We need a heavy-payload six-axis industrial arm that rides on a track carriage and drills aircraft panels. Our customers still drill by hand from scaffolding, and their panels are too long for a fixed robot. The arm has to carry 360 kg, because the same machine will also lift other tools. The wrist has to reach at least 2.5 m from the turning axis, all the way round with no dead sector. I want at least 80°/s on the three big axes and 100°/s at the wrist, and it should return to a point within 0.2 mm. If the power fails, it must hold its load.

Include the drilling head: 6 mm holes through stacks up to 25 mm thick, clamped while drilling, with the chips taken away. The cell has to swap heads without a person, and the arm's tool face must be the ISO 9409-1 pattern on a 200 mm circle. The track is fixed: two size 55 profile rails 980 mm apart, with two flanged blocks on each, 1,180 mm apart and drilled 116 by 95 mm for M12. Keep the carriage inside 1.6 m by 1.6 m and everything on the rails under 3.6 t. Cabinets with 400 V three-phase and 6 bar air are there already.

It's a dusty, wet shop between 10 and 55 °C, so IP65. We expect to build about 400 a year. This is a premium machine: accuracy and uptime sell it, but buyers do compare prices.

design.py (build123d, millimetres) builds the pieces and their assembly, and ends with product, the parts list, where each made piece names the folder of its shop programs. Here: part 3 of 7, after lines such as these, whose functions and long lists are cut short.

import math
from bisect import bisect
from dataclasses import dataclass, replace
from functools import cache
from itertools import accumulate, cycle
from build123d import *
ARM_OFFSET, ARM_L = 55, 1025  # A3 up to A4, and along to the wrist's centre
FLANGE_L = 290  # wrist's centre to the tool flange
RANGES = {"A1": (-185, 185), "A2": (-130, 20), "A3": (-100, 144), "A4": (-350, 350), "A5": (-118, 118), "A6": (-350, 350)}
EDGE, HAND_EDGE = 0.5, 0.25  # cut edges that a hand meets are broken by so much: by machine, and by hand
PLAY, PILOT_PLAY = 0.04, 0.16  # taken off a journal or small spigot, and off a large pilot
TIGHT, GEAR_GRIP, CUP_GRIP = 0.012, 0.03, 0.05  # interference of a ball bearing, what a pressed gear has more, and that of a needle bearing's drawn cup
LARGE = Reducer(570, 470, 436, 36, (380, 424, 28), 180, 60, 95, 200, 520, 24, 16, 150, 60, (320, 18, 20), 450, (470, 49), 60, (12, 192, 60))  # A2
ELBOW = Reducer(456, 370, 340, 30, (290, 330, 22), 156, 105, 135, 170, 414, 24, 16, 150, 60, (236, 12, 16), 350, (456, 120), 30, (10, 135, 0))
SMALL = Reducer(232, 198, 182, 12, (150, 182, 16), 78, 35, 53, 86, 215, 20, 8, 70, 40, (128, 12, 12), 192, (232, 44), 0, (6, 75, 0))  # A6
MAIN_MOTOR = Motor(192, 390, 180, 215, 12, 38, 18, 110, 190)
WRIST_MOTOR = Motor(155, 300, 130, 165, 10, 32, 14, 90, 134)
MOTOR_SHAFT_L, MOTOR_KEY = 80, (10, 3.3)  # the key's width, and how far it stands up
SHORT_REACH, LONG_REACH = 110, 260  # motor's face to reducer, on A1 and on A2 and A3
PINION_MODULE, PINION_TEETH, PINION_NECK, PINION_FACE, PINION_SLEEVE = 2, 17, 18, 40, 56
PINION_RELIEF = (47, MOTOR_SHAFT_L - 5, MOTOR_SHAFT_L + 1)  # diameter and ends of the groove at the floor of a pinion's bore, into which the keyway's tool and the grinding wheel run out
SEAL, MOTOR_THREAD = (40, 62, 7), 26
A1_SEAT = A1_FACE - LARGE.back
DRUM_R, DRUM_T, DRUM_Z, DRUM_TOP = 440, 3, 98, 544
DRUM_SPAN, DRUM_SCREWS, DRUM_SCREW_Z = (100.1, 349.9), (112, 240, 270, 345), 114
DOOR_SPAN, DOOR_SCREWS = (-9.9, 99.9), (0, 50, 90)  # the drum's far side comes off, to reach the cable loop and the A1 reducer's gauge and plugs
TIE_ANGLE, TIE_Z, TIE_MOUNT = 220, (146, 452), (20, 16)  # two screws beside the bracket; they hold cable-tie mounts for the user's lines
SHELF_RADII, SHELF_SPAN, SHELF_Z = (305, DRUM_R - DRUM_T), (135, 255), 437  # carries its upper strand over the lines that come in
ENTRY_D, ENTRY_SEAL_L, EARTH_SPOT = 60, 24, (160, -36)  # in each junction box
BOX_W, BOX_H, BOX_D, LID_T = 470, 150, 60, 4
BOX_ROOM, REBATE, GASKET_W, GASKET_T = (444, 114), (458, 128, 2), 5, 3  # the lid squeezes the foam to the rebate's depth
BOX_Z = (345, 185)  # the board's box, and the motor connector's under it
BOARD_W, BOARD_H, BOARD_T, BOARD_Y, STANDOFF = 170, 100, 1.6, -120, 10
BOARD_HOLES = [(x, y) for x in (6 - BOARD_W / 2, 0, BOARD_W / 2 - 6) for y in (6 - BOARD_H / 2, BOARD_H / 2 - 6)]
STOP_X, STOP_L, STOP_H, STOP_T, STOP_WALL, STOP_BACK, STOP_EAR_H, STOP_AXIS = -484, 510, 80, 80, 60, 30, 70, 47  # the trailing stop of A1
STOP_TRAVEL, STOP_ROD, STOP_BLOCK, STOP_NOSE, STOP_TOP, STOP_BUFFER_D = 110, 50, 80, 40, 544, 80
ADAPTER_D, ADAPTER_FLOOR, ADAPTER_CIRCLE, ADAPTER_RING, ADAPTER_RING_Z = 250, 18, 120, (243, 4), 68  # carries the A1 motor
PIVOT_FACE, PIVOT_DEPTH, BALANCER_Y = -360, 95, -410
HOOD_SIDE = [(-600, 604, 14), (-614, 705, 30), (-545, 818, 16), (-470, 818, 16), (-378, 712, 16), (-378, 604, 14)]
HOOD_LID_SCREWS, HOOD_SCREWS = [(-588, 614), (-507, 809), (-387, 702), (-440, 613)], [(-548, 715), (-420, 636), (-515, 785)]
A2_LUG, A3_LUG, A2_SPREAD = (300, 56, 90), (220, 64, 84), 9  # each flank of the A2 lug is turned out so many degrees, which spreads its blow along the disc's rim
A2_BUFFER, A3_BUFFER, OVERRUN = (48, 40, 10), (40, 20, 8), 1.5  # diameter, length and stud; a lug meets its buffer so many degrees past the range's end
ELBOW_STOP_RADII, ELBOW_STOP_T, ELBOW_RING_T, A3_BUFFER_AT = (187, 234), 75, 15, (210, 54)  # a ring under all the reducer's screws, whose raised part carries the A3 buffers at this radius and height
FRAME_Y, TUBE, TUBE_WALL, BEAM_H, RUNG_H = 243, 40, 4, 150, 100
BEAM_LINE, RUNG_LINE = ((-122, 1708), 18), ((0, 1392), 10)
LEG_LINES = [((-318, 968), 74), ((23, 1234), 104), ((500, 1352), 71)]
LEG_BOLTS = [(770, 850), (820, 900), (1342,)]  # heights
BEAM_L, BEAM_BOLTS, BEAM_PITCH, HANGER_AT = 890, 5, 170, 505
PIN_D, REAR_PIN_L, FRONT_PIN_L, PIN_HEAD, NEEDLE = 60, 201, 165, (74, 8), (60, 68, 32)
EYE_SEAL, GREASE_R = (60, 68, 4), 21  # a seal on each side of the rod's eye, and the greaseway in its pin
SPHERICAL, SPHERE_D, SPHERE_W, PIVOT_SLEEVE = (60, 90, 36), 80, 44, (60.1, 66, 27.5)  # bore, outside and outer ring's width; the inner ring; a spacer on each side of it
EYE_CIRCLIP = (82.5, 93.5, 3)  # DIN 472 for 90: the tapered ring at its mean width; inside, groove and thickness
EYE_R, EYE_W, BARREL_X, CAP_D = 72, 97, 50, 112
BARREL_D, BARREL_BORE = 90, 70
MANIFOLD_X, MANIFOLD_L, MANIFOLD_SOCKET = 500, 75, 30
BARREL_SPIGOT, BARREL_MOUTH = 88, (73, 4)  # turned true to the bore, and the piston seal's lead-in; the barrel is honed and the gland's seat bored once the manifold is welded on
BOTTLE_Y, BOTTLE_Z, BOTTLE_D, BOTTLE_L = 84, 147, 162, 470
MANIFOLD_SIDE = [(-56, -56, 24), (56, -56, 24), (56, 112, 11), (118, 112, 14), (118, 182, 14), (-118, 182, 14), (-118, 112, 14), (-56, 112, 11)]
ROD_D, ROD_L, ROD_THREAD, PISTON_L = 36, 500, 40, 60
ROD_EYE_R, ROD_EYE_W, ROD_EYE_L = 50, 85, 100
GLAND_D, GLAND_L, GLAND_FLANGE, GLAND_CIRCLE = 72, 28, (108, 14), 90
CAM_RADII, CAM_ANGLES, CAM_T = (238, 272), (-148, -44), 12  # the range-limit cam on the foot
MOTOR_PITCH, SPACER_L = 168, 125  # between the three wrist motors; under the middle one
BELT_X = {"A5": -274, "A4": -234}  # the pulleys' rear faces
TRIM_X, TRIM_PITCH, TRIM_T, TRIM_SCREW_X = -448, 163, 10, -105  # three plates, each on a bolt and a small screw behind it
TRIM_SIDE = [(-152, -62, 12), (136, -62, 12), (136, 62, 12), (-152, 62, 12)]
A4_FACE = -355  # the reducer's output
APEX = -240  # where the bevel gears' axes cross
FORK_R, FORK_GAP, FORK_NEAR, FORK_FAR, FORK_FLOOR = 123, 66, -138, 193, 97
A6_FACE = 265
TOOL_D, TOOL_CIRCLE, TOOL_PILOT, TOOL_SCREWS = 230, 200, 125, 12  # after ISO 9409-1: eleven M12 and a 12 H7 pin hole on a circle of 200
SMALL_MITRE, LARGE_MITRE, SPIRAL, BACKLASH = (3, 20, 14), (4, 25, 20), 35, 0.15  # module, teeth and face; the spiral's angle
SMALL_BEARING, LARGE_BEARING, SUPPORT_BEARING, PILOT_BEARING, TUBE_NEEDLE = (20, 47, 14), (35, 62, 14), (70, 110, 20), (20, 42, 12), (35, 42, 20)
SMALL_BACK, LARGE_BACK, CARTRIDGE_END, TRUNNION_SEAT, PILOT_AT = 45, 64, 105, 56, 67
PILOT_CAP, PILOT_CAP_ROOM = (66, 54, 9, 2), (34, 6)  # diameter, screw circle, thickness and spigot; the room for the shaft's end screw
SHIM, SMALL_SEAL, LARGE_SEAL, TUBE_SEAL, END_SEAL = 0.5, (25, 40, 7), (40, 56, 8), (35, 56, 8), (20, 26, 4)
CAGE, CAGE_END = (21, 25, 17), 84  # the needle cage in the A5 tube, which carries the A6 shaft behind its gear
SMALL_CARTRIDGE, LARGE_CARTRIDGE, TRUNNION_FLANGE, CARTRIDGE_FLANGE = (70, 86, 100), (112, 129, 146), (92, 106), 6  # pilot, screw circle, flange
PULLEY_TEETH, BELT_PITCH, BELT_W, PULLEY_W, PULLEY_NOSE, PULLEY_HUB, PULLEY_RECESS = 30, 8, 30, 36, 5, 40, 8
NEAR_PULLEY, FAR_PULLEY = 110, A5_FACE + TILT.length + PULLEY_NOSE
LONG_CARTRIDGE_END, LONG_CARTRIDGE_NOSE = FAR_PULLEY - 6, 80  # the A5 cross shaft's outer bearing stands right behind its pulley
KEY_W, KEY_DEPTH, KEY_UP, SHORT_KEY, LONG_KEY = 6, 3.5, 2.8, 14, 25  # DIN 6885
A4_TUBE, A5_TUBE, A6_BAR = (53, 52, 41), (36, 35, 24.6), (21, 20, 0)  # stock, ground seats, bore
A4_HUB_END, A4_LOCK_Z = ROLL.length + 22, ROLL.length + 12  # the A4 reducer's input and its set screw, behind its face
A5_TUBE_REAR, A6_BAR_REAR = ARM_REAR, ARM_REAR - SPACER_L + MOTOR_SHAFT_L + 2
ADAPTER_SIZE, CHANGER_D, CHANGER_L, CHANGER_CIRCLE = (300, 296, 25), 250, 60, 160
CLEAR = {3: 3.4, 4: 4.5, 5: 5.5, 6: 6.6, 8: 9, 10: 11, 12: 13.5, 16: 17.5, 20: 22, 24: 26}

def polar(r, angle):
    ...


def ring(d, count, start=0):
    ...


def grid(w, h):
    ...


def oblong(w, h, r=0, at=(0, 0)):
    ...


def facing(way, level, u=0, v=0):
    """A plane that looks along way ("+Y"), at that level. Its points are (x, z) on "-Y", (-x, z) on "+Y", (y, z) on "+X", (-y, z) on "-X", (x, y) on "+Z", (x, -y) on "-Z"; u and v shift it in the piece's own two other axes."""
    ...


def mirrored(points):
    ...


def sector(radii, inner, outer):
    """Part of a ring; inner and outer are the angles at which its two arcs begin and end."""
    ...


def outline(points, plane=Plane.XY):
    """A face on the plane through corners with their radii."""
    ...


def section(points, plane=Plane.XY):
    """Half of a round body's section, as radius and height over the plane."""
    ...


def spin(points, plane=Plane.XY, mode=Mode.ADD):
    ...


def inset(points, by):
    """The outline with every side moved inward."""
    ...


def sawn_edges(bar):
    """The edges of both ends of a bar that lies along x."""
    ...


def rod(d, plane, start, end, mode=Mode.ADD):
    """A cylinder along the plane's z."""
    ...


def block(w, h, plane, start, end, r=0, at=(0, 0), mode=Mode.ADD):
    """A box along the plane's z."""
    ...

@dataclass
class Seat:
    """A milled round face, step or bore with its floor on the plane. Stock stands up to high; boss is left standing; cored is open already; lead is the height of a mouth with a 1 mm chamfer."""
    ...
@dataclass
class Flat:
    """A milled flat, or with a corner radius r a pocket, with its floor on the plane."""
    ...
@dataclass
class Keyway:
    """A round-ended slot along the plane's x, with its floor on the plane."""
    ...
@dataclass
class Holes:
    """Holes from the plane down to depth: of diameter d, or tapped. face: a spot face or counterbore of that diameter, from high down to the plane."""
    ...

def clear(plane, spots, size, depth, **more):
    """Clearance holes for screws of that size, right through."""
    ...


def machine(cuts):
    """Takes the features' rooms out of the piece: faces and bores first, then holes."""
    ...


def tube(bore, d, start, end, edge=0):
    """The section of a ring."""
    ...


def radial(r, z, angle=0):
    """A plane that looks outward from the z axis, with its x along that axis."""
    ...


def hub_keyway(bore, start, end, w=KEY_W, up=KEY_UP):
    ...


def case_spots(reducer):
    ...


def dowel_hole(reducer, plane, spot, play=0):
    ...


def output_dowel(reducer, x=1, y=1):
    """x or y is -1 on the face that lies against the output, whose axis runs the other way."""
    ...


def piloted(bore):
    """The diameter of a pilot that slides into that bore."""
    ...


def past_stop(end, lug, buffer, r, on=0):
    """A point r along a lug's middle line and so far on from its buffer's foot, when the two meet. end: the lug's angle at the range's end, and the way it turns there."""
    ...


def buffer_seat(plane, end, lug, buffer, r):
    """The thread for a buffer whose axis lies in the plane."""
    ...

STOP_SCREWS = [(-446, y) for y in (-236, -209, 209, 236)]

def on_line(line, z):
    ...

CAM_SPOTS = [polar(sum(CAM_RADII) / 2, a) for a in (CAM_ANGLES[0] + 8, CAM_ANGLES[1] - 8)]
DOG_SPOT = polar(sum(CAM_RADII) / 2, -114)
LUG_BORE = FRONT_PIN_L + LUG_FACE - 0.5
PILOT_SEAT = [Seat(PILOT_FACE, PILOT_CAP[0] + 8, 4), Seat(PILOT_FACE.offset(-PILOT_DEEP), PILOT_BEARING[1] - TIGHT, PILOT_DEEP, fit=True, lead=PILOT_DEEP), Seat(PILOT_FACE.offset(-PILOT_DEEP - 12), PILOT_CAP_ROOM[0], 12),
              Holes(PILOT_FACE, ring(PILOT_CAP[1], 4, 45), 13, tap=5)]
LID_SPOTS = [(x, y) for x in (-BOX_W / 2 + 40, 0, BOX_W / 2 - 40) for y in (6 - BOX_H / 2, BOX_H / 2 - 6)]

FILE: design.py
# ---------------------------------------------------------------- drum, lids, board and trailing stop
DRUM_HOLES = [*((a, DRUM_SCREW_Z, CLEAR[8]) for a in DRUM_SCREWS), *((TIE_ANGLE, z, CLEAR[8]) for z in TIE_Z), *((180, z, ENTRY_D + 8) for z in BOX_Z)]  # angle, height and diameter
DOOR_HOLES = [(a, DRUM_SCREW_Z, CLEAR[8]) for a in DOOR_SCREWS]


def rolled(span, holes):
    with BuildPart() as shell:
        revolve(section(tube(2 * (DRUM_R - DRUM_T), 2 * DRUM_R, DRUM_Z, DRUM_TOP), Plane.XY.rotated((0, 0, span[0]))), Axis.Z, span[1] - span[0])
        chamfer(shell.edges(), HAND_EDGE)
        machine([Holes(radial(DRUM_R, z, a), [(0, 0)], DRUM_T + 3, d, through=True) for a, z, d in holes])
    return shell.part


def make_drum():
    return rolled(DRUM_SPAN, DRUM_HOLES)


def make_drum_door():
    return rolled(DOOR_SPAN, DOOR_HOLES)


SHELF_PLAN = sector(SHELF_RADII, SHELF_SPAN, SHELF_SPAN)


def make_loop_shelf():
    with BuildPart() as shelf:
        extrude(outline(SHELF_PLAN), DRUM_T)
    return shelf.part


LID_PLAN = oblong(BOX_W - 2, BOX_H - 1, 13)
LID_BOLTS = clear(facing("+Z", LID_T), LID_SPOTS, 5, LID_T)
POWER_X, DATA_X, SOCKET_DEPTH = (-146, 0, 146), (105, 165), 12  # the sockets of A1 and A2, of wrist and head, and of A3; those of the resolver board and of the head
POWER_WINDOWS, POWER_SPOTS, DATA_D, DATA_SPOTS = [oblong(112, 36, 3, (x, 0)) for x in POWER_X], grid(130, 32), 28, grid(32, 32)  # for size 24 B housings and M23 flange sockets
POWER_LID_CUTS = [LID_BOLTS, *(Holes(facing("+Z", LID_T, x, 0), POWER_SPOTS, LID_T, tap=4, through=True) for x in POWER_X)]
DATA_LID_CUTS = [LID_BOLTS, Holes(facing("+Z", LID_T), [(x, 0) for x in DATA_X], LID_T, DATA_D, through=True), *(Holes(facing("+Z", LID_T, x, 0), DATA_SPOTS, LID_T, tap=4, through=True) for x in DATA_X)]
HOOD_LID_PLAN = inset(HOOD_SIDE, 1.5)
HOOD_LID_BOLTS = clear(facing("+Z", LID_T), HOOD_LID_SCREWS, 6, LID_T)


GASKET_PLAN = inset(oblong(*REBATE[:2], 11), 0.3)
GASKET_WINDOW = inset(GASKET_PLAN, GASKET_W)


def make_box_gasket():
    with BuildPart() as gasket:
        extrude(outline(GASKET_PLAN), GASKET_T)
        extrude(outline(GASKET_WINDOW), GASKET_T, mode=Mode.SUBTRACT)
    return gasket.part


def make_power_lid():
    with BuildPart() as lid:
        extrude(outline(LID_PLAN), LID_T)
        chamfer(lid.edges().filter_by(Plane.XY), EDGE)
        extrude([outline(window) for window in POWER_WINDOWS], LID_T, mode=Mode.SUBTRACT)
        machine(POWER_LID_CUTS)
    return lid.part


def make_data_lid():
    with BuildPart() as lid:
        extrude(outline(LID_PLAN), LID_T)
        chamfer(lid.edges().filter_by(Plane.XY), EDGE)
        machine(DATA_LID_CUTS)
    return lid.part


def make_hood_lid():
    with BuildPart() as lid:
        extrude(outline(HOOD_LID_PLAN), LID_T)
        machine([HOOD_LID_BOLTS])
    return lid.part


BOARD_BOLTS = Holes(facing("+Z", BOARD_T), BOARD_HOLES, BOARD_T, 3.2, through=True)


def make_resolver_board():
    """Turns the six resolvers' signals into numbers, and keeps them with the power off."""
    with BuildPart() as board:
        block(BOARD_W, BOARD_H, Plane.XY, 0, BOARD_T)
        machine([BOARD_BOLTS])
    return board.part


STOP_JAW = [(STOP_X - STOP_T / 2 - 2 - STOP_BACK, STOP_L / 2, 14), (-428, STOP_L / 2, 10), (-428, STOP_L / 2 - STOP_WALL, 3), (STOP_X - STOP_T / 2 - 2, STOP_L / 2 - STOP_WALL, 2)]  # the frame is open toward the drum
STOP_PLAN = STOP_JAW + [(x, -y, r) for x, y, r in STOP_JAW[::-1]]
STOP_EARS = [Flat(facing("+Z", STOP_EAR_H, -440, side * (STOP_L - STOP_WALL) / 2), 40, STOP_WALL + 10, STOP_H - STOP_EAR_H) for side in (1, -1)]  # the screws' heads stay under the lug
STOP_BOLTS = clear(facing("+Z", STOP_EAR_H), STOP_SCREWS, 16, STOP_EAR_H)
STOP_LOCK = Holes(facing("+Z", STOP_H, STOP_X, (STOP_WALL - STOP_L) / 2), [(0, 0)], STOP_H - STOP_AXIS, tap=8, through=True)
STOP_CUTS = [STOP_BOLTS, *(Holes(facing(way, side * STOP_L / 2, STOP_X, STOP_AXIS), [(0, 0)], STOP_WALL, STOP_ROD, through=True) for way, side in (("+Y", 1), ("-Y", -1))), STOP_LOCK]
STOP_SHOULDER = [(STOP_BLOCK / 2, -STOP_BUFFER_D / 2, 4), (STOP_BLOCK / 2, 34, 4), (STOP_NOSE / 2, 36, 6), (STOP_NOSE / 2, STOP_TOP - A1_SEAT - STOP_AXIS, 4)]
STOP_BLOCK_SIDE = STOP_SHOULDER + mirrored(STOP_SHOULDER[::-1])
STOP_BLOCK_CUTS = [Holes(facing("+X", STOP_BLOCK / 2, 0, STOP_T / 2), [(0, 0)], STOP_BLOCK, STOP_ROD + 0.5, through=True)]
STOP_ROD_D = STOP_ROD - 0.1


def make_stop_frame():
    with BuildPart() as frame:
        extrude(outline(STOP_PLAN), STOP_H)
        chamfer(frame.edges().filter_by(Plane.XY), EDGE)
        machine(STOP_EARS + STOP_CUTS)
    return frame.part


def make_stop_block():
    """The column's lug pushes it along the rod, so that A1 can turn more than once round."""
    with BuildPart() as stop:
        extrude(outline(STOP_BLOCK_SIDE), STOP_T)
        machine(STOP_BLOCK_CUTS)
    return stop.part


def make_stop_rod():
    with BuildPart() as bar:
        spin(tube(0, STOP_ROD_D, -STOP_L / 2, STOP_L / 2))
    return bar.part


# ---------------------------------------------------------------- the main axes' inputs
ADAPTER_R = piloted(ADAPTER_D) / 2
ADAPTER_SECTION = [(23, -6), ((LARGE.spigot - PILOT_PLAY) / 2, -6, -1), ((LARGE.spigot - PILOT_PLAY) / 2, 0), (ADAPTER_R, 0, -1),
                   *((r, ADAPTER_RING_Z + z) for r, z in ((ADAPTER_R, -2.5), (ADAPTER_R - 3, -2.5), (ADAPTER_R - 3, 2.5), (ADAPTER_R, 2.5))), (ADAPTER_R, 78), (ADAPTER_D / 2 - 2, 84), (ADAPTER_D / 2 - 2, SHORT_REACH, -1),
                   (MAIN_MOTOR.pilot / 2, SHORT_REACH, -1), (MAIN_MOTOR.pilot / 2, ADAPTER_FLOOR, 3), (SEAL[1] / 2, ADAPTER_FLOOR, -1), (SEAL[1] / 2, ADAPTER_FLOOR - SEAL[2] - 1), (23, ADAPTER_FLOOR - SEAL[2] - 1)]
ADAPTER_BOLTS = clear(facing("+Z", ADAPTER_FLOOR), ring(ADAPTER_CIRCLE, 6), 10, ADAPTER_FLOOR + 6)
ADAPTER_CUTS = [ADAPTER_BOLTS, Holes(facing("+Z", SHORT_REACH), ring(MAIN_MOTOR.circle, 4, 45), MOTOR_THREAD, tap=MAIN_MOTOR.screw)]


def make_motor_adapter():
    """Stands on the A1 reducer, centres the column and carries the motor."""
    with BuildPart() as adapter:
        spin(ADAPTER_SECTION)
        machine(ADAPTER_CUTS)
    return adapter.part


def flank(module, teeth, r, backlash):
    """Half the angle of the gap between two involute teeth of 20 degrees, at radius r."""
    pressure, pitch = math.radians(20), module * teeth / 2
    here = math.acos(min(pitch * math.cos(pressure) / r, 1))
    return (math.pi * module / 2 + backlash) / (2 * pitch) - (math.tan(pressure) - pressure) + math.tan(here) - here


def spur(module, teeth, backlash, grow=0, dedendum=1.25):
    """The face of a spur gear with a tooth on +x."""
    pitch, edges = module * teeth / 2, []
    root, base, tip = pitch - dedendum * module + grow, pitch * math.cos(math.radians(20)), pitch + module + grow

    def at(r, k, side):
        return polar(r, 360 / teeth * (k + 0.5) + side * math.degrees(flank(module, teeth, r, backlash)))
    for k in range(teeth):
        for side in (-1, 1):
            edges += [Edge.make_line(at(root, k, side), at(base, k, side)), Edge.make_three_point_arc(*(at(r, k, side) for r in (base, pitch + 0.2 * module, tip)))]
        edges += [Edge.make_line(at(root, k, -1), at(root, k, 1)), Edge.make_three_point_arc(at(tip, k, 1), polar(tip, 360 / teeth * (k + 1)), at(tip, k + 1, -1))]
    return Face(Wire(edges))


PINION_LOCK = Holes(radial(PINION_SLEEVE / 2, 40, 180), [(0, 0)], 14, tap=8, through=True)
PINION_TIP = PINION_MODULE * (PINION_TEETH + 2) / 2


def pinion_section(reach):
    """From the motor's face: the sleeve on its shaft, the seal's track, a neck for the hob, and the teeth."""
    bore, teeth = MAIN_MOTOR.shaft / 2, reach - 2 + PINION_NECK
    return [(0, MOTOR_SHAFT_L + 1), (bore, MOTOR_SHAFT_L + 1), (bore, 6, -1), (PINION_SLEEVE / 2, 6, -1), (PINION_SLEEVE / 2, MOTOR_SHAFT_L + 8, -2), (SEAL[0] / 2, MOTOR_SHAFT_L + 8), (SEAL[0] / 2, reach - 6),
            (PINION_TIP, reach - 2), (14, reach - 2), (14, teeth), (PINION_TIP, teeth), (PINION_TIP, teeth + PINION_FACE, -1), (0, teeth + PINION_FACE)]


def pinion(reach):
    with BuildPart() as shaft:
        spin(pinion_section(reach))
        with BuildSketch(Plane.XY.offset(reach - 2 + PINION_NECK)):
            Circle(PINION_TIP + 1)
            add(spur(PINION_MODULE, PINION_TEETH, 0.1), mode=Mode.SUBTRACT)
        extrude(amount=PINION_FACE, mode=Mode.SUBTRACT)
        spin(tube(0, *PINION_RELIEF), mode=Mode.SUBTRACT)
        hub_keyway(MAIN_MOTOR.shaft, 6, MOTOR_SHAFT_L - 2, *MOTOR_KEY)
        machine([PINION_LOCK])
    return shaft.part


def make_short_pinion():
    return pinion(SHORT_REACH)


def make_long_pinion():
    return pinion(LONG_REACH)


# ---------------------------------------------------------------- black frame
def crossing(a, b):
    """How far along line a it meets line b."""
    (p, u), (q, v) = ((Vector(*point), Vector(*polar(1, angle))) for point, angle in (a, b))
    return (q - p).cross(v).Z / u.cross(v).Z


def beside(line, by):
    (x, z), angle = line
    dx, dz = polar(by, angle + 90)
    return (x + dx, z + dz), angle


@dataclass
class Member:
    """A box section w wide along a line, sawn off where it meets two others."""
    line: tuple
    w: float
    start: tuple
    end: tuple
    holes: tuple = ()

    @property
    def ends(self):
        """Each cut's place along the line, and its mitre."""
        return [(round(crossing(self.line, cut), 2), 90 - (cut[1] - self.line[1]) % 180) for cut in (self.start, self.end)]

    @property
    def plane(self):
        (x, z), angle = self.line
        return Plane((x, FRAME_Y + TUBE / 2, z), (polar(1, angle)[0], 0, polar(1, angle)[1]), (0, -1, 0))


def leg(k, foot):
    line = LEG_LINES[k]
    bolts = clear(facing("-Z", -TUBE / 2), [(crossing(line, ((0, z), 0)), 0) for z in LEG_BOLTS[k]], 12, TUBE)
    heads = Holes(bolts.plane, bolts.spots, TUBE_WALL, 20, through=True)  # the heads pass the outer wall and bear on the inner one
    return Member(line, TUBE, (on_line(line, foot), line[1] + 90), beside(BEAM_LINE, -BEAM_H / 2), (bolts, heads))


LEGS = [leg(k, heights[0] - 30) for k, heights in enumerate(LEG_BOLTS)]
BEAM_HOLES = clear(facing("+Z", TUBE / 2), [(50 + k * BEAM_PITCH, -20) for k in range(BEAM_BOLTS)], 16, TUBE)
STEM_HOLES = Holes(facing("-Z", -TUBE / 2), [(x, -y) for x, y in BEAM_HOLES.spots], TUBE_WALL, 25, through=True)  # the clamps' stems pass the far wall
BEAM = Member(BEAM_LINE, BEAM_H, ((BEAM_LINE[0][0] - 32, BEAM_LINE[0][1]), 88), (tuple(Vector(*BEAM_LINE[0]) + Vector(*polar(BEAM_L, BEAM_LINE[1])))[:2], 90), (BEAM_HOLES, STEM_HOLES))
SHORT_RUNG = Member(beside(RUNG_LINE, (RUNG_H - TUBE) / 2), TUBE, beside(LEG_LINES[0], -TUBE / 2), beside(LEG_LINES[1], TUBE / 2))
LONG_RUNG = Member(RUNG_LINE, RUNG_H, beside(LEG_LINES[1], -TUBE / 2), beside(LEG_LINES[2], TUBE / 2))
HANGER_SIZE = (120, 60)
HANGER_CUTS = [Holes(facing("-Y", -HANGER_SIZE[1] / 2), [(0, 0)], 24, tap=12)]


def sawn(member):
    with BuildPart() as bar:
        (start, first), (end, last) = member.ends
        block(member.w, TUBE, Plane.YZ, start - member.w, end + member.w, 1.5 * TUBE_WALL)
        block(member.w - 2 * TUBE_WALL, TUBE - 2 * TUBE_WALL, Plane.YZ, start - member.w, end + member.w, TUBE_WALL / 2, mode=Mode.SUBTRACT)
        split(bisect_by=Plane((start, 0, 0), z_dir=(*polar(1, -first), 0)), keep=Keep.TOP)
        split(bisect_by=Plane((end, 0, 0), z_dir=(*polar(1, -last), 0)), keep=Keep.BOTTOM)
        fillet(sawn_edges(bar), HAND_EDGE)
        machine(member.holes)
    return bar.part


def make_rear_leg():
    return sawn(LEGS[0])


def make_middle_leg():
    return sawn(LEGS[1])


def make_front_leg():
    return sawn(LEGS[2])


def make_frame_beam():
    return sawn(BEAM)


def make_short_rung():
    return sawn(SHORT_RUNG)


def make_long_rung():
    return sawn(LONG_RUNG)


def make_hanger():
    with BuildPart() as hanger:
        Box(*HANGER_SIZE, TUBE - 10)
        machine(HANGER_CUTS)
    return hanger.part


# ---------------------------------------------------------------- counterbalance
CAP_T, PIN_RECESS = 6.5, (26, 2)  # the recess takes the screw's head, and goes so far below the pin's
CAP_SECTION = [(PIN_D / 2 + 0.1, 0), (CAP_D / 2, 0), (CAP_D / 2, CAP_T, -2), (PIN_D / 2 + 0.1, CAP_T, -0.5)]
EYE_BORE = NEEDLE[1] - CUP_GRIP
CAP_Z, EYE_SEAT, EYE_SHOULDER = SPHERE_W / 2 + PIVOT_SLEEVE[2], SPHERICAL[1] - TIGHT, -SPHERICAL[2] / 2
EYE_THROAT, EYE_RELIEF, EYE_MOUTH = 68, (82, -24), (92, 28)  # the throat holds the inner spacer in line for the pin; diameter and floor of the room for the inner ring, and of the way in for the outer
EYE_GROOVE = (SPHERICAL[2] / 2, SPHERICAL[2] / 2 + EYE_CIRCLIP[2] + 0.15)

EYE_SECTION = [(EYE_THROAT / 2, -EYE_W / 2, -1), (EYE_R, -EYE_W / 2, -6), (EYE_R, EYE_W / 2, -6), (EYE_MOUTH[0] / 2, EYE_W / 2, -1), (EYE_MOUTH[0] / 2, EYE_MOUTH[1] + 3), (EYE_SEAT / 2, EYE_MOUTH[1]),
               (EYE_SEAT / 2, EYE_GROOVE[1]), *((EYE_CIRCLIP[1] / 2, z) for z in EYE_GROOVE[::-1]), (EYE_SEAT / 2, EYE_GROOVE[0]), (EYE_SEAT / 2, EYE_SHOULDER),
               (EYE_RELIEF[0] / 2, EYE_SHOULDER), (EYE_RELIEF[0] / 2, EYE_RELIEF[1]), (EYE_THROAT / 2, EYE_RELIEF[1])]
EYE_CUTS = [Seat(facing("+X", BARREL_X), BARREL_D + 0.2, EYE_R - BARREL_X + 1)]
BARREL_END = MANIFOLD_X + MANIFOLD_SOCKET
BARREL_SECTION = [(BARREL_BORE / 2, BARREL_X), (BARREL_D / 2, BARREL_X), (BARREL_D / 2, MANIFOLD_X - 0.5), (piloted(BARREL_SPIGOT) / 2, MANIFOLD_X - 0.5), (piloted(BARREL_SPIGOT) / 2, BARREL_END, -1),
                  (BARREL_MOUTH[0] / 2, BARREL_END), (BARREL_BORE / 2, BARREL_END - BARREL_MOUTH[1])]
BREATHER_PORT = Holes(radial(BARREL_D / 2, BARREL_X + 60, 270), [(0, 0)], 12, tap=8, through=True)  # for the room behind the piston
PORT_Z = MANIFOLD_SOCKET + 9  # the oil's way, between the barrel's end and the gland
PORT_SEAL, BOTTLE_SEAL = (14.7, 22, 1.5), (31, 39, 2)  # bonded seals, on milled faces
GAUGE_PORT, SWITCH_PORT = (Holes(facing(way, side * 54, 0, PORT_Z), [(0, 0)], 20, tap=14, through=True, face=26, high=3) for way, side in (("-X", -1), ("+X", 1)))
TOP_PORT, SIDE_PORT, FAR_PORT = (Holes(plane, [(0, 0)], 14, tap=14, face=26, high=3) for plane in (facing("+Y", 180, 0, PORT_Z), facing("-X", -116, BOTTLE_Z, PORT_Z), facing("+X", 116, BOTTLE_Z, PORT_Z)))
PORTS_M14 = [GAUGE_PORT, TOP_PORT, SIDE_PORT, SWITCH_PORT, FAR_PORT]
BOTTLE_PORTS = Holes(facing("-Z", 2), [(-BOTTLE_Y, -BOTTLE_Z), (BOTTLE_Y, -BOTTLE_Z)], 22, tap=30, face=42, high=2)
GLAND_THREADS = Holes(facing("+Z", MANIFOLD_L), ring(GLAND_CIRCLE, 6), 18, tap=8)
MANIFOLD_FIXTURE = Holes(facing("+Z", MANIFOLD_L), [(-36, 90), (36, 90)], MANIFOLD_L, 9, through=True)  # for the machine's table
GLAND_SEAT = Seat(facing("+Z", MANIFOLD_SOCKET - 1), GLAND_D, MANIFOLD_L - MANIFOLD_SOCKET + 1, fit=True, lead=MANIFOLD_L - MANIFOLD_SOCKET + 1)
MANIFOLD_CUTS = [Seat(facing("-Z", MANIFOLD_SOCKET), BARREL_SPIGOT, MANIFOLD_SOCKET, fit=True, lead=MANIFOLD_SOCKET), GLAND_SEAT,
                 *PORTS_M14, BOTTLE_PORTS, GLAND_THREADS, Holes(TOP_PORT.plane, [(0, 0)], 148, 12, through=True), *(Holes(port.plane, [(0, 0)], 116, 12, through=True) for port in (SIDE_PORT, FAR_PORT)),
                 Holes(BOTTLE_PORTS.plane, BOTTLE_PORTS.spots, PORT_Z - 2, 10)]
ROD_SEAL, WIPER, PISTON_SEAL, GLAND_RING = (ROD_D, 46, 7), (ROD_D, 44, 4), (55, BARREL_BORE, 10), (67, 3)
GLAND_SECTION = [((ROD_D + 0.08) / 2, -GLAND_L, -1), ((GLAND_D - PLAY) / 2, -GLAND_L, -1), ((GLAND_D - PLAY) / 2, -18), (GLAND_D / 2 - 2.4, -18), (GLAND_D / 2 - 2.4, -14), ((GLAND_D - PLAY) / 2, -14), ((GLAND_D - PLAY) / 2, 0), (GLAND_FLANGE[0] / 2, 0),
                 (GLAND_FLANGE[0] / 2, GLAND_FLANGE[1], -1), ((ROD_D + 0.08) / 2, GLAND_FLANGE[1], -1), ((ROD_D + 0.08) / 2, 11.5), (WIPER[1] / 2, 11.5), (WIPER[1] / 2, 7), ((ROD_D + 0.08) / 2, 7),
                 ((ROD_D + 0.08) / 2, -4), (ROD_SEAL[1] / 2, -4), (ROD_SEAL[1] / 2, -12), ((ROD_D + 0.08) / 2, -12)]
GLAND_BOLTS = clear(facing("+Z", GLAND_FLANGE[1]), GLAND_THREADS.spots, 8, GLAND_FLANGE[1])
ROD_END = [(0, 0), (15, 0, -1.5), (15, ROD_THREAD - 5), (13.5, ROD_THREAD - 5), (13.5, ROD_THREAD), (ROD_D / 2, ROD_THREAD, -1.5)]
ROD_SECTION = ROD_END + [(p[0], ROD_L - p[1], *p[2:]) for p in ROD_END[::-1]]
PISTON_R, PISTON_GROOVE = (BARREL_BORE - 0.2) / 2, (38, 49)
PISTON_SECTION = [(0, 0), (PISTON_R, 0, -1), (PISTON_R, PISTON_GROOVE[0]), *((PISTON_SEAL[0] / 2, z) for z in PISTON_GROOVE), (PISTON_R, PISTON_GROOVE[1]), (PISTON_R, PISTON_L, -1), (0, PISTON_L)]
PISTON_THREAD = Holes(facing("+Z", PISTON_L), [(0, 0)], ROD_THREAD + 4, tap=30)  # blind, so that no oil passes along it
ROD_EYE_SIDE = [(ROD_EYE_R, -ROD_EYE_R, ROD_EYE_R), (ROD_EYE_R, ROD_EYE_R, ROD_EYE_R), (-20, ROD_EYE_R, 60), (-ROD_EYE_L, 36, 4), (-ROD_EYE_L, -36, 4), (-20, -ROD_EYE_R, 60)]
ROD_EYE_THREAD = Holes(facing("-X", -ROD_EYE_L, 0, ROD_EYE_W / 2), [(0, 0)], ROD_THREAD + 4, tap=30)
ROD_EYE_CUTS = [Seat(facing("+Z", -1), EYE_BORE, ROD_EYE_W + 1, fit=True, lead=ROD_EYE_W + 1), ROD_EYE_THREAD]


def pin_section(length, pointed=False):
    """Its screw draws it onto the floor of its bore; pointed: that floor is a drill's cone."""
    r, top, (recess, below) = (PIN_D - PLAY) / 2, length + PIN_HEAD[1], PIN_RECESS
    end = [(CLEAR[16] / 2, -5.9), (r - 10, -5.9), (r, 0.1)] if pointed else [(CLEAR[16] / 2, 0), (r, 0, -1)]
    return [*end, (r, length), (PIN_HEAD[0] / 2, length), (PIN_HEAD[0] / 2, top, -1), (recess / 2, top), (recess / 2, length - below), (CLEAR[16] / 2, length - below)]


def greaseway(length, outlet):
    """From a nipple in the pin's head to the gap between the eye's two bearings."""
    head = facing("+Z", length + PIN_HEAD[1], 0, -GREASE_R)
    nipple = Holes(head, [(0, 0)], 8, tap=10)
    return [nipple, Holes(head, [(0, 0)], length + PIN_HEAD[1] - outlet + 3, nipple.drill), Holes(radial(PIN_D / 2, outlet, 270), [(0, 0)], PIN_D / 2 - GREASE_R, 4, through=True)]


FRONT_PIN_CUTS = greaseway(FRONT_PIN_L, LUG_BORE - BALANCER_Y)


def make_rear_pin():
    with BuildPart() as pin:
        spin(pin_section(REAR_PIN_L))
    return pin.part


def make_front_pin():
    with BuildPart() as pin:
        spin(pin_section(FRONT_PIN_L, pointed=True))
        machine(FRONT_PIN_CUTS)
    return pin.part


def make_pivot_cap():
    with BuildPart() as cap:
        spin(CAP_SECTION)
    return cap.part


def make_cylinder_eye():
    with BuildPart() as eye:
        spin(EYE_SECTION)
        machine(EYE_CUTS)
    return eye.part


def make_barrel():
    with BuildPart() as barrel:
        spin(BARREL_SECTION)
        machine([BREATHER_PORT])
    return barrel.part


def make_manifold():
    with BuildPart() as manifold:
        extrude(outline(MANIFOLD_SIDE), MANIFOLD_L)
        chamfer(manifold.edges().filter_by(Plane.XY), EDGE)
        machine([MANIFOLD_FIXTURE, *MANIFOLD_CUTS])
    return manifold.part


def make_gland():
    with BuildPart() as gland:
        spin(GLAND_SECTION)
        machine([GLAND_BOLTS])
    return gland.part


def make_piston_rod():
    with BuildPart() as bar:
        spin(ROD_SECTION)
    return bar.part


def make_piston():
    with BuildPart() as piston:
        spin(PISTON_SECTION)
        machine([PISTON_THREAD])
    return piston.part


def make_rod_eye():
    with BuildPart() as eye:
        extrude(outline(ROD_EYE_SIDE), ROD_EYE_W)
        machine(ROD_EYE_CUTS)
    return eye.part


# ---------------------------------------------------------------- plates on link arm, elbow and counterweight
A3_ENDS = [(RANGES["A3"][1] - 180, 1), (RANGES["A3"][0] + 180, -1)]
ELBOW_STOP_LOW = [*(past_stop(A3_ENDS[0], A3_LUG, A3_BUFFER, r) for r in (150, 300)), (300, -300), (-300, -300), (-300, 300), *(past_stop(A3_ENDS[1], A3_LUG, A3_BUFFER, r) for r in (300, 150)), (0, 0)]  # where the lug travels
ELBOW_STOP_BOLTS = clear(facing("+Z", ELBOW_STOP_T), case_spots(ELBOW)[-1:] + case_spots(ELBOW)[:4], 16, ELBOW_STOP_T)  # five of the reducer's screws
ELBOW_RING_BOLTS = clear(facing("+Z", ELBOW_RING_T), case_spots(ELBOW)[4:-1], 16, ELBOW_RING_T)  # and all the others
A3_BUFFERS = [buffer_seat(facing("+Z", A3_BUFFER_AT[1]), end, A3_LUG, A3_BUFFER, A3_BUFFER_AT[0]) for end in A3_ENDS]
ELBOW_STOP_CUTS = [ELBOW_STOP_BOLTS, ELBOW_RING_BOLTS, *A3_BUFFERS]
CAM_PLAN = sector(CAM_RADII, CAM_ANGLES, CAM_ANGLES)
CAM_BOLTS = clear(facing("+Z", CAM_T), [*CAM_SPOTS, DOG_SPOT], 10, CAM_T)
DOG_PLAN, DOG_T = oblong(36, 90, 5), 10
DOG_BOLT = clear(facing("+Z", DOG_T), [(0, 0)], 10, DOG_T)
TRIM_BOLT, TRIM_SCREW = (clear(facing("+Z", TRIM_T), [(x, 0)], size, TRIM_T) for x, size in ((0, 16), (TRIM_SCREW_X, 8)))


def make_elbow_stop():
    with BuildPart() as stop:
        spin(tube(*(2 * r for r in ELBOW_STOP_RADII), 0, ELBOW_STOP_T))
        extrude(outline(ELBOW_STOP_LOW, Plane.XY.offset(ELBOW_RING_T)), ELBOW_STOP_T, mode=Mode.SUBTRACT)
        machine(ELBOW_STOP_CUTS)
    return stop.part


def make_range_cam():
    """For a cell's range monitor on A2; its switch is left out."""
    with BuildPart() as cam:
        extrude(outline(CAM_PLAN), CAM_T)
        chamfer(cam.edges().filter_by(Plane.XY), HAND_EDGE)
        machine([CAM_BOLTS])
    return cam.part


def make_cam_dog():
    with BuildPart() as dog:
        extrude(outline(DOG_PLAN), DOG_T)
        machine([DOG_BOLT])
    return dog.part


def make_trim_plate():
    with BuildPart() as plate:
        extrude(outline(TRIM_SIDE), TRIM_T)
        machine([TRIM_BOLT, TRIM_SCREW])
    return plate.part


# ---------------------------------------------------------------- the wrist's gear trains
SPACER_R, SPACER_NOSE, BEARING_FLOAT = 96, 20, 2  # the A5 tube's rear bearing slides in its bore, so far off the floor
SPACER_SECTION = [(25, -BEARING_FLOAT), (25, -6), (45, -26), (45, 26 - SPACER_L), (WRIST_MOTOR.pilot / 2, 6 - SPACER_L), (WRIST_MOTOR.pilot / 2, -SPACER_L, -1), (SPACER_R, -SPACER_L, -1), (SPACER_R, 0, -1), ((WRIST_MOTOR.pilot - PILOT_PLAY) / 2, 0),
                  ((WRIST_MOTOR.pilot - PILOT_PLAY) / 2, SPACER_NOSE, -1), (LARGE_BEARING[1] / 2, SPACER_NOSE, -1), (LARGE_BEARING[1] / 2, -BEARING_FLOAT)]
SPACER_CUTS = [clear(facing("-Z", -SPACER_L), ring(WRIST_MOTOR.circle, 4, 45), 10, SPACER_L), *(Flat(radial(WRIST_MOTOR.square / 2, -SPACER_L / 2, a), SPACER_L + 2, 118, 19) for a in (0, 180))]


def make_motor_spacer():
    """Sets the A6 motor back behind its coupling, and carries the A5 tube's rear end."""
    with BuildPart() as spacer:
        spin(SPACER_SECTION)
        machine(SPACER_CUTS)
    return spacer.part


CIRCLIP = (67, 80, 2.5)  # DIN 471 for 70: groove, outside and thickness


def cartridge_section(pilot, flange, seat, bearing, back, seal, collar=0, end=CARTRIDGE_END, nose=0):
    """A sleeve with a shoulder between two bearings, which holds the lip seal; its flange bears at seat."""
    r, bore, w = piloted(pilot) / 2, (bearing[1] - TIGHT) / 2, bearing[2]
    groove = [(d / 2, FORK_FLOOR + z) for d, z in ((pilot + TIGHT, 0), (CIRCLIP[0], 0), (CIRCLIP[0], CIRCLIP[2] + 0.15), (pilot + TIGHT, CIRCLIP[2] + 0.15))]
    rim = [(collar / 2, seat + CARTRIDGE_FLANGE), (collar / 2, FORK_FLOOR - SUPPORT_BEARING[2]), ((pilot + TIGHT) / 2, FORK_FLOOR - SUPPORT_BEARING[2]), *groove, ((pilot + TIGHT) / 2, end, -1)] if collar else [(nose / 2 or r, seat + CARTRIDGE_FLANGE), (nose / 2 or r, end, -0.5)]
    return [(bore, back + 1, -0.5), (r, back + 1, -1), (r, seat), (flange / 2, seat), (flange / 2, seat + CARTRIDGE_FLANGE), *rim,
            (bore, end, -0.5), (bore, end - w), (seal[1] / 2, end - w, -0.5), (seal[1] / 2, back + w), (bore, back + w)]


def flange_bolts(circle, seat, count=4, start=45):
    return clear(facing("+Z", seat + CARTRIDGE_FLANGE), ring(circle, count, start), 6, CARTRIDGE_FLANGE)


SMALL_CARTRIDGE_SECTION = cartridge_section(SMALL_CARTRIDGE[0], SMALL_CARTRIDGE[2], FORK_FLOOR, SMALL_BEARING, SMALL_BACK, SMALL_SEAL)
LARGE_CARTRIDGE_SECTION = cartridge_section(LARGE_CARTRIDGE[0], LARGE_CARTRIDGE[2], FORK_FLOOR, LARGE_BEARING, LARGE_BACK, LARGE_SEAL)
LONG_CARTRIDGE_SECTION = cartridge_section(LARGE_CARTRIDGE[0], LARGE_CARTRIDGE[2], FORK_FLOOR, LARGE_BEARING, LARGE_BACK, LARGE_SEAL, end=LONG_CARTRIDGE_END, nose=LONG_CARTRIDGE_NOSE)
TRUNNION_SECTION = cartridge_section(SMALL_CARTRIDGE[0], TRUNNION_FLANGE[1], TRUNNION_SEAT, SMALL_BEARING, SMALL_BACK, SMALL_SEAL, 78)
SMALL_BOLTS, LARGE_BOLTS, TRUNNION_BOLTS = flange_bolts(SMALL_CARTRIDGE[1], FORK_FLOOR), flange_bolts(LARGE_CARTRIDGE[1], FORK_FLOOR), flange_bolts(TRUNNION_FLANGE[0], TRUNNION_SEAT, 6, 0)


def make_small_cartridge():
    with BuildPart() as sleeve:
        spin(SMALL_CARTRIDGE_SECTION)
        machine([SMALL_BOLTS])
    return sleeve.part


def make_large_cartridge():
    with BuildPart() as sleeve:
        spin(LARGE_CARTRIDGE_SECTION)
        machine([LARGE_BOLTS])
    return sleeve.part


def make_long_cartridge():
    with BuildPart() as sleeve:
        spin(LONG_CARTRIDGE_SECTION)
        machine([LARGE_BOLTS])
    return sleeve.part


PILOT_CAP_SECTION = [(PILOT_CAP_ROOM[0] / 2, -PILOT_CAP[3]), (piloted(PILOT_BEARING[1]) / 2, -PILOT_CAP[3], -0.5), (piloted(PILOT_BEARING[1]) / 2, 0), (PILOT_CAP[0] / 2, 0), (PILOT_CAP[0] / 2, PILOT_CAP[2], -1), (0, PILOT_CAP[2]),
                     (0, PILOT_CAP_ROOM[1]), (PILOT_CAP_ROOM[0] / 2, PILOT_CAP_ROOM[1])]
PILOT_CAP_BOLTS = clear(facing("+Z", PILOT_CAP[2]), PILOT_SEAT[-1].spots, 5, PILOT_CAP[2])


def make_pilot_cap():
    with BuildPart() as cap:
        spin(PILOT_CAP_SECTION)
        machine([PILOT_CAP_BOLTS])
    return cap.part


def make_trunnion():
    """The swing housing's journal in the fork's near arm, and the cartridge of the shaft on A5's axis."""
    with BuildPart() as sleeve:
        spin(TRUNNION_SECTION)
        machine([TRUNNION_BOLTS])
    return sleeve.part


SMALL_SLEEVE, LARGE_SLEEVE = (tube(bore + 0.1, seal[0], back + w, end - w, 0.3) for (bore, _, w), back, seal, end in ((SMALL_BEARING, SMALL_BACK, SMALL_SEAL, CARTRIDGE_END), (LARGE_BEARING, LARGE_BACK, LARGE_SEAL, LONG_CARTRIDGE_END)))


def make_small_sleeve():
    """Between two inner rings, so that the end screw's pull doesn't pass through the balls. The lip seal runs on it."""
    with BuildPart() as sleeve:
        spin(SMALL_SLEEVE)
    return sleeve.part


def make_large_sleeve():
    with BuildPart() as sleeve:
        spin(LARGE_SLEEVE)
    return sleeve.part


def on_cone(mitre, h):
    """Radius and height of the point of a mitre gear's back cone that lies h over the pitch cone."""
    r = mitre[0] * mitre[1] / 2
    return r + h / math.sqrt(2), r - h / math.sqrt(2)


def bevel_rim(mitre, back, hub):
    """From the front face's edge over the tips and the back cone to the hub."""
    module, teeth, face = mitre
    tip, heel = on_cone(mitre, 0.85 * module), on_cone(mitre, -1.6 * module)
    inner = 1 - face * math.sqrt(2) / (module * teeth)
    return [(tip[0] * inner, tip[1] * inner), tip, heel, (heel[0], back - 2, -1), (hub / 2, back - 2), (hub / 2, back)]


def bevel_gap(mitre):
    """Half a gap, on the plane that touches the back cone at the pitch point: three points of the flank from the top down, and the middle of the round root."""
    module, teeth, _ = mitre
    cone, points = module * teeth / math.sqrt(2), []
    for h in (1.1 * module, 0.1 * module, -0.8 * module):
        (r, z), angle = on_cone(mitre, h), flank(module, teeth * math.sqrt(2), cone + h, BACKLASH / 2) * math.sqrt(2)
        x, y = r * math.cos(angle), r * math.sin(angle)
        points.append((y * cone * math.sqrt(2) / (x + z), (x - z) * cone / (x + z)))
    return cone, [*points, (0, points[-1][1] - points[-1][0])]


def cut_bevel_teeth(mitre, hand):
    """hand is 1 for a right-hand spiral, which has a gap on +x at its heel, and -1 for a left-hand one, which has a tooth on +y."""
    teeth, (cone, (top, middle, low, root)) = mitre[1], bevel_gap(mitre)
    left, twist = mirrored([top, middle, low]), hand * math.degrees(math.tan(math.radians(SPIRAL)) * math.sqrt(2))
    gap = Face(Wire([Edge.make_three_point_arc(top, middle, low), Edge.make_three_point_arc(low, root, left[2]), Edge.make_three_point_arc(*left[::-1]), Edge.make_line(left[0], top)]))
    ends = [Plane((k * cone / math.sqrt(2), 0, k * cone / math.sqrt(2)), (0, -1, 0), (1, 0, 1)).from_local_coords(scale(gap, k, about=(0, 0, 0), mode=Mode.PRIVATE)).face().rotate(Axis.Z, twist * math.log(k)) for k in (0.55, 0.66, 0.77, 0.88, 0.99, 1.1)]
    tool = Solid.make_loft([end.outer_wire() for end in ends])
    add([tool.rotate(Axis.Z, (90 + 180 / teeth) * (hand < 0) + 360 * k / teeth) for k in range(teeth)], mode=Mode.SUBTRACT)


def mesh_lead(mitre):
    """A right-hand gear turns with this lead as it slides into mesh."""
    module, teeth, face = mitre
    return round(math.pi * (module * teeth - face / math.sqrt(2)) * math.sqrt(2) / math.tan(math.radians(SPIRAL)))


SMALL_HEEL, LARGE_HEEL = SMALL_BACK - SHIM, LARGE_BACK - SHIM
SMALL_RIM, LARGE_RIM = bevel_rim(SMALL_MITRE, SMALL_HEEL, 28), bevel_rim(LARGE_MITRE, LARGE_HEEL, 43)
SMALL_GEAR_FRONT, LARGE_GEAR_FRONT = math.ceil(SMALL_RIM[0][1]) + 1, SMALL_BACK + 2
SMALL_KEY_Z, LARGE_KEY_Z = SMALL_BACK - 12, (LARGE_GEAR_FRONT + LARGE_BACK) / 2
NEAR_END, FAR_END = (y + PULLEY_W - PULLEY_RECESS - 0.5 for y in (NEAR_PULLEY, FAR_PULLEY))
STUB_D, SHAFT_HEAD = SMALL_BEARING[0] - 0.02, 4


def bevel_shaft_section(journal, front, top, end):
    """Its end screw clamps gear, shim, inner rings and sleeve against its head."""
    r, head = (journal + TIGHT) / 2, journal / 2 + 3
    return [(0, front - SHAFT_HEAD), (head, front - SHAFT_HEAD, -0.5), (head, front), (r, front), (r, top - 0.5, -1 * (journal > 30)), (STUB_D / 2, top - 0.5), (STUB_D / 2, end, -1), (0, end)]


SMALL_SHAFT_SECTION = bevel_shaft_section(SMALL_BEARING[0], SMALL_GEAR_FRONT, CARTRIDGE_END, NEAR_END)
LARGE_SHAFT_SECTION = bevel_shaft_section(LARGE_BEARING[0], LARGE_GEAR_FRONT, LONG_CARTRIDGE_END, FAR_END)


def keyway(d, middle, length=LONG_KEY):
    return Keyway(radial(d / 2 - KEY_DEPTH, middle), length)


def stub_cuts(end):
    """The pulley's key and the thread of its end screw."""
    return [keyway(SMALL_BEARING[0], end - 15), Holes(facing("+Z", end), [(0, 0)], 16, tap=8)]


SMALL_SHAFT_CUTS, LARGE_SHAFT_CUTS = [keyway(SMALL_BEARING[0], SMALL_KEY_Z, SHORT_KEY), *stub_cuts(NEAR_END)], [keyway(LARGE_BEARING[0], LARGE_KEY_Z, SHORT_KEY), *stub_cuts(FAR_END)]


def make_small_bevel_shaft():
    with BuildPart() as shaft:
        spin(SMALL_SHAFT_SECTION)
        machine(SMALL_SHAFT_CUTS)
    return shaft.part


def make_large_bevel_shaft():
    with BuildPart() as shaft:
        spin(LARGE_SHAFT_SECTION)
        machine(LARGE_SHAFT_CUTS)
    return shaft.part


def mitre_gear(mitre, hand, bore, rim, front, recess):
    with BuildPart() as gear:
        spin([(bore / 2, front, -0.5), (recess, front), (recess, rim[0][1]), *rim, (bore / 2, rim[-1][1], -0.5)])
        cut_bevel_teeth(mitre, hand)
        hub_keyway(round(bore), 0, rim[-1][1])
    return gear.part


@cache
def make_small_mitre_gear(hand):
    return mitre_gear(SMALL_MITRE, hand, SMALL_BEARING[0], SMALL_RIM, SMALL_GEAR_FRONT, 15)


def make_large_mitre_gear(hand):
    """The left-hand one is pressed on the A5 tube."""
    return mitre_gear(LARGE_MITRE, hand, LARGE_BEARING[0] - GEAR_GRIP * (hand < 0), LARGE_RIM, LARGE_GEAR_FRONT, 30)


def behind(x):
    """How far a place on the forearm lies behind the apex."""
    return ARM_L + APEX - x


@dataclass
class LongShaft:
    """Bar or tube with a ground seat and a keyway at each end."""
    sizes: tuple
    stations: tuple  # front end, the two shoulders, rear end
    fit: tuple  # over the seats' size, in front and behind
    keys: tuple
    journal: tuple = ()  # diameter and end of a ground raceway behind the first shoulder
    nose: tuple = ()  # corners of what lies ahead of the front seat
    tail: tuple = ()  # diameter and start of a bearing's seat on the rear end

    @property
    def section(self):
        (stock, seat, bore), (front, first, second, rear) = self.sizes, self.stations
        a, b = ((seat + over) / 2 for over in self.fit)
        d, end = self.journal or (stock, first)
        last, start = self.tail or (2 * b, rear)
        return [*(self.nose or [(bore / 2, front)]), (a, front), (a, first), *[(d / 2, first), (d / 2, end)] * bool(self.journal), (stock / 2, end), (stock / 2, second), (b, second), (b, start),
                *[(last / 2, start), (last / 2, rear)] * bool(self.tail), (bore / 2, rear)]

    @property
    def cuts(self):
        return [keyway(self.sizes[1], *key) for key in self.keys]


A4_SHAFT = LongShaft(A4_TUBE, (APEX - A4_FACE + 50, APEX - A4_FACE + A4_HUB_END, behind(BELT_X["A4"] + PULLEY_W), behind(BELT_X["A4"])), (-0.02, -0.02), ((APEX - A4_FACE + 75,), (behind(BELT_X["A4"] + PULLEY_W / 2),)))
A5_SHAFT = LongShaft(A5_TUBE, (LARGE_GEAR_FRONT, CARTRIDGE_END, behind(BELT_X["A4"] + 30), behind(A5_TUBE_REAR)), (TIGHT, -0.02), ((LARGE_KEY_Z, SHORT_KEY), (behind(BELT_X["A5"] + PULLEY_W / 2),)),
                     tail=(LARGE_BEARING[0] + TIGHT, behind(A5_TUBE_REAR + LARGE_BEARING[2])))  # k5; the bearing is warmed to go on, flush with the end
PILOT_END, PILOT_NECK = 0.5 - PILOT_AT - PILOT_BEARING[2], A6_BAR[1] - 0.02  # an end screw clamps pilot bearing, shim and spacer against the gear, which is warmed to go on
A6_NOSE = [(0, PILOT_END), ((PILOT_BEARING[0] + TIGHT) / 2, PILOT_END), ((PILOT_BEARING[0] + TIGHT) / 2, -PILOT_AT), (PILOT_NECK / 2, -PILOT_AT), (PILOT_NECK / 2, SMALL_GEAR_FRONT)]
PILOT_SPACER = tube(PILOT_BEARING[0] + 0.1, 26, SHIM - PILOT_AT, SMALL_GEAR_FRONT)
PILOT_THREAD = Holes(facing("-Z", PILOT_END), [(0, 0)], 16, tap=8)
A6_SHAFT = LongShaft(A6_BAR, (SMALL_GEAR_FRONT, SMALL_BACK, behind(A5_TUBE_REAR + 10), behind(A6_BAR_REAR)), (TIGHT + GEAR_GRIP, -0.02), ((SMALL_KEY_Z, SHORT_KEY), (behind(A6_BAR_REAR + 16),)), (CAGE[0] - 0.05, CAGE_END), A6_NOSE)
NEEDLE_BORE, NEEDLE_SEAT = TUBE_NEEDLE[1] - CUP_GRIP, (A4_SHAFT.stations[3] - TUBE_NEEDLE[2] - 1, A4_SHAFT.stations[3])
A5_BORES = [(CAGE[1], LARGE_GEAR_FRONT, CAGE_END), (END_SEAL[1], behind(A5_TUBE_REAR + END_SEAL[2] + 1), behind(A5_TUBE_REAR))]  # the needle cage's raceway, and the seat of the seal that keeps the oil in the tube


def make_a4_tube():
    with BuildPart() as shaft:
        spin(A4_SHAFT.section)
        rod(NEEDLE_BORE, Plane.XY, *NEEDLE_SEAT, Mode.SUBTRACT)
        machine(A4_SHAFT.cuts)
    return shaft.part


def make_a5_tube():
    with BuildPart() as shaft:
        spin(A5_SHAFT.section)
        for d, start, end in A5_BORES:
            rod(d, Plane.XY, start, end, Mode.SUBTRACT)
        machine(A5_SHAFT.cuts)
    return shaft.part


def make_pilot_spacer():
    with BuildPart() as spacer:
        spin(PILOT_SPACER)
    return spacer.part


def make_a6_shaft():
    with BuildPart() as shaft:
        spin(A6_SHAFT.section)
        machine([*A6_SHAFT.cuts, PILOT_THREAD])
    return shaft.part


STEADY_L = 24
STEADY_SECTION = tube(A6_BAR[0] + PLAY, A5_TUBE[2] - 0.3, -STEADY_L / 2, STEADY_L / 2, 0.5)


def make_steady_ring():
    """Bonded on the A6 shaft's middle, it runs unloaded in the A5 tube's oil; without it the shaft would whirl at 2800 rpm. A second one guides the needle cage."""
    with BuildPart() as steady:
        spin(STEADY_SECTION)
    return steady.part


SLEEVE_END = A6_FACE - SMALL.length - 0.2
SLEEVE_SECTION = [(SMALL_BEARING[0] / 2, CARTRIDGE_END, -0.5), (14, CARTRIDGE_END), (17, CARTRIDGE_END + 3), (17, SLEEVE_END, -1), (SMALL_BEARING[0] / 2, SLEEVE_END, -0.5)]
SLEEVE_LOCK = Holes(radial(17, NEAR_END - 15, 180), [(0, 0)], 8, tap=6, through=True)


def make_coupling_sleeve():
    """From the last bevel shaft to the A6 reducer. With its set screw it holds that shaft against the bearings."""
    with BuildPart() as sleeve:
        spin(SLEEVE_SECTION)
        hub_keyway(SMALL_BEARING[0], CARTRIDGE_END, SLEEVE_END)
        machine([SLEEVE_LOCK])
    return sleeve.part


TOOL_T, TOOL_FLOOR = FLANGE_L - A6_FACE, 8.5
TOOL_SECTION = [(20, -3), ((SMALL.spigot - PLAY) / 2, -3, -0.5), ((SMALL.spigot - PLAY) / 2, 0), (TOOL_D / 2, 0, -2), (TOOL_D / 2, TOOL_T, -1), (TOOL_PILOT / 2, TOOL_T, -0.5), (TOOL_PILOT / 2, TOOL_FLOOR), (20, TOOL_FLOOR, -1)]
TOOL_PIN, *TOOL_SPOTS = ring(TOOL_CIRCLE, TOOL_SCREWS, 90)
FLANGE_BOLTS = clear(facing("+Z", TOOL_FLOOR), ring(104, 12, 15), 12, TOOL_FLOOR)
TOOL_CUTS = [FLANGE_BOLTS, Holes(facing("+Z", TOOL_T), TOOL_SPOTS, TOOL_T, tap=12, through=True), Holes(facing("+Z", TOOL_T), [TOOL_PIN], 14, 12, ream=True), dowel_hole(SMALL, facing("-Z", 0), output_dowel(SMALL, y=-1))]


def make_tool_flange():
    with BuildPart() as flange:
        spin(TOOL_SECTION)
        machine(TOOL_CUTS)
    return flange.part


# ---------------------------------------------------------------- drilling head
ADAPTER_PLAN = oblong(*ADAPTER_SIZE[:2], 14)
HEAD_BOLTS = clear(facing("+Z", 12), TOOL_SPOTS, 12, 12, face=20, high=ADAPTER_SIZE[2] - 12)
COUPLING_THREADS = Holes(facing("-Y", -ADAPTER_SIZE[1] / 2, 0, ADAPTER_SIZE[2] / 2), [(-45, 0), (45, 0)], 17, tap=8)
HEAD_ADAPTER_CUTS = [HEAD_BOLTS, Holes(facing("+Z", ADAPTER_SIZE[2]), [TOOL_PIN], ADAPTER_SIZE[2], 12.1, through=True, ream=True), Holes(facing("+Z", ADAPTER_SIZE[2]), ring(CHANGER_CIRCLE, 6), ADAPTER_SIZE[2], tap=12, through=True), COUPLING_THREADS]
HEAD_SPIGOT = 4
HEAD_DOWEL, PLATE_DOWEL_L, SPINDLE_DOWEL_L, DOWEL_Y = 6, 35, 24, 80  # two in each joint from the spindle round to the nose; at a bought unit, one of them is a diamond pin
CHEEK_Y, CHEEK_REAR_Z, CHEEK_FRONT_Z, PLATE_SCREWS = 92.5, (-110, 110), (-110, 40), (-50, 0, 50)
